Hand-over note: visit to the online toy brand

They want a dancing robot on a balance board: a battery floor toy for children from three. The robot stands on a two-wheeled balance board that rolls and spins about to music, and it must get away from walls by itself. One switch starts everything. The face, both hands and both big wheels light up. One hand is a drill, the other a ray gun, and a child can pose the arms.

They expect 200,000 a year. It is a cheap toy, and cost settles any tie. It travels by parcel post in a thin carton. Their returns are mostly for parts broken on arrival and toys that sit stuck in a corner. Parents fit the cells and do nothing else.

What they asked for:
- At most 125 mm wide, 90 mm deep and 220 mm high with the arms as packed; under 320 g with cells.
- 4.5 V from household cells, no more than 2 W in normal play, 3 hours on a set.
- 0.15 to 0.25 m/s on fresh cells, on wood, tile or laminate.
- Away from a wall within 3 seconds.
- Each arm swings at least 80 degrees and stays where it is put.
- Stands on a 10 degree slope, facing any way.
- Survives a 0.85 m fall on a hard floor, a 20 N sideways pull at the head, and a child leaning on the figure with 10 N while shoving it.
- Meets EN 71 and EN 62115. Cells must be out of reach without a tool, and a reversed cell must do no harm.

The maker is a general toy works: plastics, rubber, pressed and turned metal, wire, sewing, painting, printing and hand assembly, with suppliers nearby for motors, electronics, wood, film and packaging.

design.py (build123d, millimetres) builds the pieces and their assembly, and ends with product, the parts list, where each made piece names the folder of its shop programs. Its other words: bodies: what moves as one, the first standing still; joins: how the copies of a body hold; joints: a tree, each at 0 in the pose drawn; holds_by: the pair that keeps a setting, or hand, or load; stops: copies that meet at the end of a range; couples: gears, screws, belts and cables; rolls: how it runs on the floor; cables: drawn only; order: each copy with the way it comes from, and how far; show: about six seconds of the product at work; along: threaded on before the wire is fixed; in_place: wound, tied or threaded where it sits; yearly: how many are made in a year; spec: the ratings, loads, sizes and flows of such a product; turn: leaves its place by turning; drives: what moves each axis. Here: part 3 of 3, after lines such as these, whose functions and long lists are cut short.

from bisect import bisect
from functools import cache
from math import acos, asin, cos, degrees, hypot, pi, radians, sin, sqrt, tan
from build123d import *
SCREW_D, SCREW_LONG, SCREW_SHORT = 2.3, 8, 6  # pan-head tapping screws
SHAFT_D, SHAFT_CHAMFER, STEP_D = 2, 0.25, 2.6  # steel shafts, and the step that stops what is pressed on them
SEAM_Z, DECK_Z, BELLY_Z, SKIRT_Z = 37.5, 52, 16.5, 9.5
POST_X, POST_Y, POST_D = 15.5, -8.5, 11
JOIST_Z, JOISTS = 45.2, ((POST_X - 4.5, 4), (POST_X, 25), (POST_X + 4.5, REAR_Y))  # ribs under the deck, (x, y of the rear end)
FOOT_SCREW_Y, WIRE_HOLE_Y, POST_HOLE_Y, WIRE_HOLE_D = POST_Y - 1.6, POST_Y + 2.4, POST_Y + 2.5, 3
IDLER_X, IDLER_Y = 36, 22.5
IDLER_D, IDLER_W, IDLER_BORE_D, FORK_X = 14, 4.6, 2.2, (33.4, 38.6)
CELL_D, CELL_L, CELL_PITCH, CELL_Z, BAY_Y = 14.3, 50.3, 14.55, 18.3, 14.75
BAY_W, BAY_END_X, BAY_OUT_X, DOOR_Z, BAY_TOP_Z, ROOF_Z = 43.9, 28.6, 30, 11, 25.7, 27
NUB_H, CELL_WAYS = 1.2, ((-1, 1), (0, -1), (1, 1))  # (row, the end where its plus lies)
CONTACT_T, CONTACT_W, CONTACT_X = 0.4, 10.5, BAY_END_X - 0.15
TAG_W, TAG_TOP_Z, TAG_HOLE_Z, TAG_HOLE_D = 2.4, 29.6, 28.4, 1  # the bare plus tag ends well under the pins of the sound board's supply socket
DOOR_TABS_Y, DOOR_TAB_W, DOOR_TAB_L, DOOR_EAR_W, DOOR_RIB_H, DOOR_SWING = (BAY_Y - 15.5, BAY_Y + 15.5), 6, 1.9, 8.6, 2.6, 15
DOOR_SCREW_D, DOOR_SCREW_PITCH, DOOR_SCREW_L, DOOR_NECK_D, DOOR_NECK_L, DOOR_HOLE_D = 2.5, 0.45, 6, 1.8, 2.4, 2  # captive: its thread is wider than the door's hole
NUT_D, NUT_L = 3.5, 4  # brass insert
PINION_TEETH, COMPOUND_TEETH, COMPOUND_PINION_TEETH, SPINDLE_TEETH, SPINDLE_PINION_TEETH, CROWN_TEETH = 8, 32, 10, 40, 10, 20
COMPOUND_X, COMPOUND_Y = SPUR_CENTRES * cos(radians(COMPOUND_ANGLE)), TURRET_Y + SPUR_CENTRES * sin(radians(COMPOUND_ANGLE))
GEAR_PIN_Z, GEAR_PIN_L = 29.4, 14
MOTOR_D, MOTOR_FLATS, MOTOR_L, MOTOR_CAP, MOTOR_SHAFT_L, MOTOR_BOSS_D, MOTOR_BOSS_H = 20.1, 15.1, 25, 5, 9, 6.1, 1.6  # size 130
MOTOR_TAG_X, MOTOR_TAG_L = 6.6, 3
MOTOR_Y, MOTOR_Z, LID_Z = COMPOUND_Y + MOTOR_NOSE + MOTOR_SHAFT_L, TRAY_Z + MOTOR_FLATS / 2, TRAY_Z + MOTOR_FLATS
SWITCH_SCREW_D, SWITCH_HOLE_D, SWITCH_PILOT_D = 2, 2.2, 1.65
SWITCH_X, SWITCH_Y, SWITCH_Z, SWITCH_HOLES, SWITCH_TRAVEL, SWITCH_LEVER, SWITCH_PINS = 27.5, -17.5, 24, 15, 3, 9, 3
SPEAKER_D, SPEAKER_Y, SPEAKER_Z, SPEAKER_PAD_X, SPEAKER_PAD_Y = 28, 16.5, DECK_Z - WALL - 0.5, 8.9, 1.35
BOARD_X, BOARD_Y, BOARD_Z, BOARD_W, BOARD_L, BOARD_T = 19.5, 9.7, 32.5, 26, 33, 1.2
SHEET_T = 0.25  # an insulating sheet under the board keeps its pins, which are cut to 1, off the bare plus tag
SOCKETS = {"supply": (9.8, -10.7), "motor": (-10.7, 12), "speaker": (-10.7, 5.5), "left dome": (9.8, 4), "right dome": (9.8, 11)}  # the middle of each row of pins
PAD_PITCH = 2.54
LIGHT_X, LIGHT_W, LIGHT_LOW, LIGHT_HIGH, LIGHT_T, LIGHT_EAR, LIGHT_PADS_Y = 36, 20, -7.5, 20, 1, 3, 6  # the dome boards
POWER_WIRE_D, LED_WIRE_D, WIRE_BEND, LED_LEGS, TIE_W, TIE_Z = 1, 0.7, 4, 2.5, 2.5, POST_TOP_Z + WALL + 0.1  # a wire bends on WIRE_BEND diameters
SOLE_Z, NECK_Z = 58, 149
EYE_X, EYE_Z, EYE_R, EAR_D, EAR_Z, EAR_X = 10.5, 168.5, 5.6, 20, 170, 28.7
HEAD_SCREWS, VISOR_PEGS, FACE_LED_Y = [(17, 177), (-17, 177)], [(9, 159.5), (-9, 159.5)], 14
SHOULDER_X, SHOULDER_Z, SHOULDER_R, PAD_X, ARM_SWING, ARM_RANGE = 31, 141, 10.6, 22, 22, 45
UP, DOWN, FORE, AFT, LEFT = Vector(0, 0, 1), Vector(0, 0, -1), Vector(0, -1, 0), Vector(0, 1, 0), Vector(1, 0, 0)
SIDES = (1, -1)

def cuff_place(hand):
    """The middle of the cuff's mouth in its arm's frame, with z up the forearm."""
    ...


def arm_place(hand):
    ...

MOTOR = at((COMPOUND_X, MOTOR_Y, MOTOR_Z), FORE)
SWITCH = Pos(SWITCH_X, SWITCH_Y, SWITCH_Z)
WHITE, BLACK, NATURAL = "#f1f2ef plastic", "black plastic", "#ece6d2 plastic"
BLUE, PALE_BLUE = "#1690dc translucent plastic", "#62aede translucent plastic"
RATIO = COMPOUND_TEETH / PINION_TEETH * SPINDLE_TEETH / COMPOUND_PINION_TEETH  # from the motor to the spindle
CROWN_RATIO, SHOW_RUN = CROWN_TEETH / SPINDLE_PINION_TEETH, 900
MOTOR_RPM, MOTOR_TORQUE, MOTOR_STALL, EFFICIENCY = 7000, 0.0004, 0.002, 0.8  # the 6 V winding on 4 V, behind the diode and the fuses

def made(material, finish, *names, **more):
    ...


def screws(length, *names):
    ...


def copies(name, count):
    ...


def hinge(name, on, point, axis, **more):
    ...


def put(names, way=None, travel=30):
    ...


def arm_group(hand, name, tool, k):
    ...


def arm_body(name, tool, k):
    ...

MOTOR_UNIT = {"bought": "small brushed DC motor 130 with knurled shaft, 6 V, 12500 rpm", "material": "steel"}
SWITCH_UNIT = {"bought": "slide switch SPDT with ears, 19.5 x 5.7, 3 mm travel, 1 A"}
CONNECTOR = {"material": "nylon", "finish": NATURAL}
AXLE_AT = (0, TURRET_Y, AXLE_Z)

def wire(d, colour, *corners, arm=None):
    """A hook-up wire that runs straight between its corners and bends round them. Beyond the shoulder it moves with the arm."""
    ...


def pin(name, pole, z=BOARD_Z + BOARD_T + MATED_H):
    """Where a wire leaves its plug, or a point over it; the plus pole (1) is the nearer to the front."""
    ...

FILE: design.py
def power_wires():
    """They run over the cell bay's roof, and come down into their plugs from under the deck's ribs."""
    z, pin_z, rear, high = TAG_HOLE_Z, SWITCH_Z + 6.5, MOTOR_Y + MOTOR_L + MOTOR_TAG_L, JOIST_Z - 1.7
    tag_x, plus_y, minus_y = CONTACT_X - CONTACT_T / 2, BAY_Y - CELL_PITCH - TAG_HOLE_D, BAY_Y + CELL_PITCH - TAG_HOLE_D  # soldered to each tag, beside its hole
    live = SWITCH_X + SWITCH_PINS
    wires = [wire(POWER_WIRE_D, "red", (tag_x, plus_y, z), (tag_x, plus_y - 5, z), (SWITCH_X, SWITCH_Y + 6, pin_z), (SWITCH_X, SWITCH_Y, pin_z)),
             wire(POWER_WIRE_D, "red", (live, SWITCH_Y, pin_z), (live, SWITCH_Y + 5, pin_z), (live, SWITCH_Y + 7, high), pin("supply", 1, high), pin("supply", 1)),
             wire(POWER_WIRE_D, "black", (-tag_x, minus_y, z), (4 - tag_x, rear + 0.2, z), (10, rear + 0.2, z), (24, 6, z), (24, -11.5, z), (24, -11.5, high + 1.1),
                  pin("supply", -1, high + 1.1), pin("supply", -1))]
    for pole, colour in POLES:
        tag, (x, y), low = Vector(COMPOUND_X + pole * MOTOR_TAG_X, rear - 0.6, MOTOR_Z), (4.4, 29.6 - pole * 1.1), z + 1.7 + pole * 0.5
        wires.append(wire(POWER_WIRE_D, colour, pin("motor", pole), pin("motor", pole, high), (x, y, high), (x, y, low), (tag.X, rear + 0.9, low), tag))
    return wires


def base_wires(pole, colour):
    """One pole of the speaker and of the two dome boards. The speaker's wire has a loop, so that the deck lifts off."""
    z, cone = SEAM_Z + LIGHT_PADS_Y, Vector(SPEAKER_PAD_X, SPEAKER_Y - pole * SPEAKER_PAD_Y, SPEAKER_Z - 3.9)
    x, y, low, high = LIGHT_X - LIGHT_T, -pole * PAD_PITCH / 2, JOIST_Z - 2.95, JOIST_Z - 1.95
    loop = [pin("speaker", pole, low), (24 + pole / 2, 10.5 - pole / 2, low), (24 + pole / 2, 19 - pole / 2, high + pole * 0.4), (cone.X, cone.Y, high - 0.45 + pole * 0.4)]
    behind = [(27 - pole / 2, 34.6 - pole * 0.4, high), (-27 + pole / 2, 34.6 - pole * 0.4, high), (-27 + pole / 2, -y, z + pole * 0.5)]
    return [wire(LED_WIRE_D, colour, pin("speaker", pole), *loop, cone),
            wire(LED_WIRE_D, colour, pin("left dome", pole), pin("left dome", pole, z + 2.4 - pole / 2), (x - 3.4 - pole / 2, y, z + 2.4 - pole / 2), (x, y, z)),
            wire(LED_WIRE_D, colour, pin("right dome", pole), pin("right dome", pole, high + 1 + pole * 0.25), *behind, (-x, -y, z))]


def figure_wires(pole, colour):
    """One pole of the three lamps in the figure: up the left post and leg, then out through the neck and the shoulder pegs. They are threaded before their plug goes on.
    A loop over the sound board lets the deck lift off, and one in the head lets the helmet open."""
    pitch, wires = LED_WIRE_D + 0.04, []
    for name, lane in LANES.items():
        shift, level, turn = Vector(lane * pitch, pole * pitch / 2, 0), JOIST_Z - 2.1 + lane * pitch, 22.4 - pole * pitch / 2
        loop = [pin(name, pole), pin(name, pole, level), (turn, 5 - pole * pitch / 2, level), (turn, POST_HOLE_Y + shift.Y, level)]
        leg = [*loop, *(Vector(p) + shift for p in [(POST_X, POST_HOLE_Y, level), (POST_X, POST_HOLE_Y, TIE_Z + 4.2), (10.5, -4, 76.5), (10, -3, 125)])]
        if lane:
            arm, aside = arm_place(lane), Vector(0, shift.Y, 0)
            inside = [Pos(aside + LEFT * pole * 0.5), *(cuff_place(lane) * Pos(pole * x, -0.7, z) for x, z in ((0.6, 26), (4.7, 17), (4.7, 8.6))), cuff_place(lane) * Pos(pole * LED_LEGS / 2, 0, 8.6)]
            corners = [Vector(lane * 10, 0, SHOULDER_Z) + aside, *((arm * p).position for p in inside)]
            wires.append(wire(LED_WIRE_D, colour, *leg, *corners, arm=f"{name.split()[0]} shoulder"))
        else:
            x, low, back = pole * LED_LEGS / 2, EYE_Z - 7, FACE_LED_Y + 7
            head = [(x, y, z) for y, z in ((-2, NECK_Z + 6.8), (-12, NECK_Z + 6.8), (-12, low), (back, low), (back, EYE_Z), (FACE_LED_Y + 3.5, EYE_Z))]
            wires.append(wire(LED_WIRE_D, colour, *leg, (x + 1, -2, NECK_Z - 4), *head))
    return wires


POLES, LANES = ((1, "red"), (-1, "black")), {"left hand": 1, "head": 0, "right hand": -1}
# One rail: 4.5 V from three AA cells in series, 0.35 A running and 0.7 A with the motor stalled. End contact-1 (plus) leads through the slide switch,
# the only stop, to a Schottky diode against reversed cells and a 1.1 A resettable fuse; the black wire leads back to End contact-2 (minus).
# Each lead is soldered to its part, and ends in a keyed 1 A plug on the sound board.
#   Motor: 0.15 A running, under 0.2 A with the tyres slipping, 0.45 A stalled. Its own resettable fuse holds 0.2 A and trips by 0.4 A, which is 1.3 W
#     in the winding; a diode and a capacitor; 1 mm pair from "motor".
#   Speaker: transistor Q1 from the melody chip, through 4.7 ohm: 0.19 A peak and 0.3 W; 0.7 mm pair from "speaker".
#   Dome boards: on the rail, with a colour flasher on each; 0.7 mm pairs from "left dome" and "right dome".
#   Face and hand LEDs: transistor Q2 and a resistor each; three 0.7 mm pairs from the figure's plug.
CABLES = power_wires() + [cable for pole in POLES for cable in base_wires(*pole) + figure_wires(*pole)]
SPRING_PLATES = ["Bridge contact-2", "Bridge contact-1", "End contact-2"]
PLUGS = [*zip(copies("Plug", len(SOCKETS)), copies("Socket", len(SOCKETS))), ("Figure plug-1", "Figure socket-1")]
product = {
    "name": "Dancing robot on a balance board",
    "yearly": 200000,
    "pieces": {
        **made("ABS", WHITE, "Lower base", "Upper base", "Battery door", "Body front", "Body back", "Helmet front", "Helmet back",
               "Left arm front", "Left arm back", "Right arm front", "Right arm back"),
        **made("ABS", BLUE, "Dome"),  # the clear grade: the domes take the falls
        **made("SAN", BLUE, "Fender insert", "Front lamp", "Gun hand", "Drill hand"),
        **made("SAN", PALE_BLUE, "Visor"),
        **made("ABS", NATURAL, "Gearbox tray", "Gearbox lid"),
        **made("ABS", BLACK, "Turret cage", "Turret cover"),
        **made("acetal (POM)", NATURAL, "Pinion", "Spindle pinion", "Compound gear", "Spindle gear", "Crown gear"),
        **made("PP", BLACK, "Drive wheel"),
        **made("PP", WHITE, "Idler"),
        **made("TPE", "black rubber", "Tyre", "Friction pad"),
        **made("cold-heading steel C10C", "nickel", "Spindle", "Axle", "Idler pin"),
        **made("steel DC01", "nickel", "End contact", "Bridge contact"),
        **made("stainless steel 304", "nickel", "Cell spring"),
        **made("FR4", "green", "Sound board", "Dome board"),
        "Motor": {**MOTOR_UNIT, "finish": "zinc steel", "grams": 16.6},
        "Motor shaft": {**MOTOR_UNIT, "finish": "steel", "grams": 0.27},
        "Motor capacitor": {"bought": "ceramic disc capacitor 100 nF 50 V", "material": "ceramic", "finish": "#c8742a plastic", "grams": 0.1},
        "Switch body": {**SWITCH_UNIT, "material": "zinc steel", "finish": "zinc steel", "grams": 1.1},
        "Switch lever": {**SWITCH_UNIT, "material": "pom", "finish": BLACK, "grams": 0.1},
        "Speaker": {"bought": "mylar toy speaker 28 mm, 16 ohm, 0.5 W", "material": "zinc steel", "finish": "zinc steel", "grams": 5.5},
        "Cell": {"bought": "CELL AA", "grams": 23},
        "Face LED": {"bought": "LED 5", "finish": "clear"},
        "Hand LED": {"bought": "LED 3", "finish": "clear"},
        "Cable tie": {"bought": "nylon cable tie 2.5 x 60", "material": "nylon", "finish": NATURAL, "grams": 0.1},
        "Insulating sheet": {"bought": f"die-cut PP sheet {BOARD_W - 1} x {BOARD_L - 1} x {SHEET_T}", "material": "PP", "finish": WHITE, "grams": 0.18},
        "Gear pin": {"bought": f"ISO2338 {SHAFT_D}x{GEAR_PIN_L}"},
        "Socket": {"bought": "JST ZH socket B2B-ZR, 2 pins, 1 A", **CONNECTOR, "grams": 0.08},
        "Plug": {"bought": "JST ZH plug ZHR-2, 2 poles, 1 A", **CONNECTOR, "grams": 0.06},
        "Figure socket": {"bought": "JST ZH socket B6B-ZR, 6 pins, 1 A", **CONNECTOR, "grams": 0.2},
        "Figure plug": {"bought": "JST ZH plug ZHR-6, 6 poles, 1 A", **CONNECTOR, "grams": 0.16},
        "Door screw": {"bought": f"captive pan-head screw M{DOOR_SCREW_D}x{DOOR_SCREW_L} with a neck of {DOOR_NECK_D}", "material": "zinc steel", "finish": "zinc steel", "grams": 0.45,
                       "threads": [{"male": True, "d": DOOR_SCREW_D, "pitch": DOOR_SCREW_PITCH, "from": [0, 0, -DOOR_NECK_L], "to": [0, 0, -DOOR_SCREW_L]}]},
        "Door insert": {"bought": f"INSERT M{DOOR_SCREW_D}x{NUT_L}"},
        "Thrust washer": {"bought": "NYLON M5"},
        **screws(SCREW_LONG, "Base", "Body", "Helmet", "Arm", "Turret", "Lid", "Gearbox", "Foot"),
        **screws(SCREW_SHORT, "Board"),
        "Switch screw": {"bought": f"TAPPING {SWITCH_SCREW_D}x{SCREW_SHORT}"},
    },
    "bodies": {
        "base": ["Lower base-1"],
        "turret": ["Turret cage-1", "Turret cover-1", "Thrust washer-1", *copies("Turret screw", 2)],  # the washer floats
        "drive axle": ["Axle-1", "Crown gear-1", *copies("Drive wheel", 2), *copies("Tyre", 2)],
        "spindle": ["Spindle-1", "Spindle gear-1", "Spindle pinion-1"],
        "compound gear": ["Compound gear-1"],
        "motor": ["Motor shaft-1", "Pinion-1"],
        "left idler": ["Idler-1"],
        "right idler": ["Idler-2"],
        "left shoulder": arm_body("Left", "Gun", 1),
        "right shoulder": arm_body("Right", "Drill", 2),
        "switch": ["Switch lever-1"],
    },
    "joins": [
        ["Pinion-1", "Motor shaft-1", "press"], ["Spindle pinion-1", "Spindle-1", "press"], ["Spindle gear-1", "Spindle-1", "press"],
        *[[name, "Axle-1", "press"] for name in ("Crown gear-1", *copies("Drive wheel", 2))],
        *[[name, "Lower base-1", "press"] for name in (*copies("Idler pin", 2), "Door insert-1")],
        ["Tyre-1", "Drive wheel-1", "press"], ["Tyre-2", "Drive wheel-2", "press"],  # the tyres are stretched on
        *[[name, "Lower base-1", "press"] for name in (*copies("End contact", 2), *copies("Bridge contact", 2))],
        *[[spring, plate, "solder"] for spring, plate in zip(copies("Cell spring", 3), SPRING_PLATES)],
        *[join for male, female in PLUGS for join in ([male, female, "press"], [female, "Sound board-1", "solder"])],
        *[[name, "Upper base-1", "glue"] for name in ("Speaker-1", *copies("Fender insert", 2))],
        ["Visor-1", "Helmet front-1", "glue"], ["Face LED-1", "Helmet back-1", "glue"], ["Motor capacitor-1", "Motor-1", "solder"],
    ],

    "joints": [
        hinge("spindle", "base", AXLE_AT, UP),
        hinge("turret", "spindle", AXLE_AT, UP),  # it turns round the spindle, and in the tray's bearing on the same axis
        hinge("drive axle", "turret", AXLE_AT, LEFT),
        hinge("compound gear", "base", (COMPOUND_X, COMPOUND_Y, MOTOR_Z), UP),
        hinge("motor", "base", MOTOR.position, FORE),
        *[hinge(f"{name} idler", "base", (s * IDLER_X, IDLER_Y, IDLER_D / 2), LEFT) for s, name in zip(SIDES, ("left", "right"))],
        *[hinge(f"{name.lower()} shoulder", "base", arm_place(s).position, -LEFT, range=[-ARM_RANGE, ARM_RANGE], holds_by=[f"Friction pad-{k}", f"{name} arm front-1"])
          for k, s, name in zip((1, 2), SIDES, ("Left", "Right"))],
        {"name": "switch", "type": "slide", "on": "base", "moves": "switch", "at": list(SWITCH.position), "axis": list(LEFT), "range": [0, SWITCH_TRAVEL],
         "holds_by": ["Switch lever-1", "Switch body-1"]},
    ],
    "stops": [
        *[{"joint": f"{name.lower()} shoulder", "at": s * ARM_RANGE, "between": [f"{name} arm {half}-1", f"Body {half}-1"]}
          for name in ("Left", "Right") for s, half in zip(SIDES, ("front", "back"))],
        *[{"joint": "switch", "at": end, "between": ["Switch lever-1", "Switch body-1"]} for end in (0, SWITCH_TRAVEL)],
    ],
    "couples": [
        # A differential: the turret's heading is the spindle's angle less twice the axle's. It holds while the wheels keep pace, and swings when they are held back.
        {"follows": "turret", "drive": "drive axle", "ratio": -CROWN_RATIO, "between": ["Spindle pinion-1", "Crown gear-1"]},
        {"follows": "compound gear", "drive": "spindle", "ratio": -SPINDLE_TEETH / COMPOUND_PINION_TEETH, "between": ["Compound gear-1", "Spindle gear-1"]},
        {"follows": "motor", "drive": "compound gear", "ratio": COMPOUND_TEETH / PINION_TEETH, "between": ["Pinion-1", "Compound gear-1"]},
    ],
    # One motor drives both the wheels and the swivel. Both wheels are fast on the axle, so their grip holds the turret on its heading, and the body trails into line behind it.
    "drives": [
        {"joint": "spindle", "by": ["Motor-1", "Motor shaft-1"], "rated": MOTOR_TORQUE * RATIO * EFFICIENCY, "peak": MOTOR_STALL * RATIO * EFFICIENCY,
         "speed": 6 * MOTOR_RPM / RATIO},
    ],
    "rolls": {"along": list(FORE), "wheels": [["drive axle", "Tyre-1", "Tyre-2"], ["left idler", "Idler-1"], ["right idler", "Idler-2"]], "driven_by": "drive axle"},
    "cables": CABLES,
    "order": [
        {"group": "axle", "steps": [put("Axle-1"), put("Crown gear-1", -LEFT), put("Drive wheel-1", LEFT), put("Drive wheel-2", -LEFT), put("Tyre-1", LEFT), put("Tyre-2", -LEFT)]},
        {"group": "spindle", "steps": [put("Spindle-1"), put("Spindle pinion-1", DOWN)]},
        {"group": "turret", "steps": [put("Turret cage-1"), put("Thrust washer-1", UP)]},
        {"group": "motor", "steps": [put(["Motor-1", "Motor shaft-1"]), put("Pinion-1", FORE), put("Motor capacitor-1", UP)]},
        {"group": "gearbox", "steps": [put("Gearbox tray-1"), put("@turret", DOWN, 40),
                                       put("@spindle", DOWN, 40), put("Spindle gear-1", UP),  # pressed while an anvil reaches the spindle through the open cage
                                       put("@motor", UP), put("Gear pin-1", UP), put("Compound gear-1", UP), put("Gearbox lid-1", UP), put(copies("Lid screw", 2), UP),
                                       put("@axle", DOWN), put("Turret cover-1", DOWN), put(copies("Turret screw", 2), DOWN)]},
        arm_group(1, "Left", "Gun", 1),
        arm_group(-1, "Right", "Drill", 2),
        {"group": "face", "steps": [put("Helmet front-1"), put("Visor-1", FORE)]},
        {"group": "nape", "steps": [put("Helmet back-1"), put("Face LED-1", FORE, 40)]},
        {"group": "figure", "steps": [put("Body front-1"), put(copies("Friction pad", 2), AFT), put("@left arm", AFT, 60), put("@right arm", AFT, 60),
                                      {"put": ["Cable tie-1"], "in_place": "tied"}, put("Body back-1", AFT, 50), put(copies("Body screw", 3), AFT),
                                      put("@face", FORE, 50), put("@nape", AFT, 50), put(copies("Helmet screw", 2), AFT, 40)]},
        {"group": "top", "steps": [put("Upper base-1"), put(copies("Fender insert", 2), UP), put("Speaker-1", DOWN), put("@figure", UP, 40), put(copies("Foot screw", 2), DOWN)]},
        {"group": "board", "steps": [put("Sound board-1"), put([female for _, female in PLUGS], UP)]},
        *[{"group": f"minus {k}", "steps": [put(plate), put(f"Cell spring-{k}", LEFT * s)]} for k, plate, (_, s) in zip((1, 2, 3), SPRING_PLATES, CELL_WAYS)],
        put("Lower base-1"), put("Door insert-1", DOWN),
        put(copies("Idler", 2), DOWN), put("Idler pin-1", LEFT), put("Idler pin-2", -LEFT),
        put("End contact-1", DOWN), *[put(f"@minus {k}", DOWN) for k in (1, 2, 3)],
        put(["Switch body-1", "Switch lever-1"], UP), put(copies("Switch screw", 2), UP),
        put("@gearbox", UP, 50), put(copies("Gearbox screw", 2), UP),
        put("Insulating sheet-1", UP), put("@board", UP), put(copies("Board screw", 2), UP),
        put(copies("Dome board", 2), UP), put(copies("Front lamp", 2), UP), put(copies("Dome", 2), UP, 50),
        put([male for male, _ in PLUGS], UP),
        put("@top", UP, 50), put(copies("Base screw", 4), DOWN, 40),
        *[put(name, DOWN) for name in copies("Cell", 3)],
        {"put": ["Battery door-1"], "turn": {"at": [-BAY_OUT_X, BAY_Y, (SKIRT_Z + DOOR_Z) / 2], "axis": list(AFT), "angle": DOOR_SWING},
         "path": [list((LEFT * 4).rotate(Axis.Y, DOOR_SWING)), [0, 0, -20]]},
        put("Door screw-1", DOWN),
    ],
    "show": [
        {"move": {"left shoulder": 40, "right shoulder": -25}, "seconds": 0.7},
        {"move": {"switch": SWITCH_TRAVEL}, "light": True, "seconds": 0.3},
        {"move": {"spindle": CROWN_RATIO * SHOW_RUN, "drive axle": SHOW_RUN}, "seconds": 1.2, "steady": True},
        {"move": {"spindle": CROWN_RATIO * SHOW_RUN + 360}, "seconds": 1.2, "steady": True},
        {"move": {"spindle": 2 * CROWN_RATIO * SHOW_RUN + 360, "drive axle": 2 * SHOW_RUN}, "seconds": 1.2, "steady": True},
        {"move": {"left shoulder": -25, "right shoulder": 40}, "seconds": 1.2},
    ],
    "spec": {"size": [110, 80, 200], "grams": 255, "volts": 4.5, "watts": 2, "run_hours": 3},
}
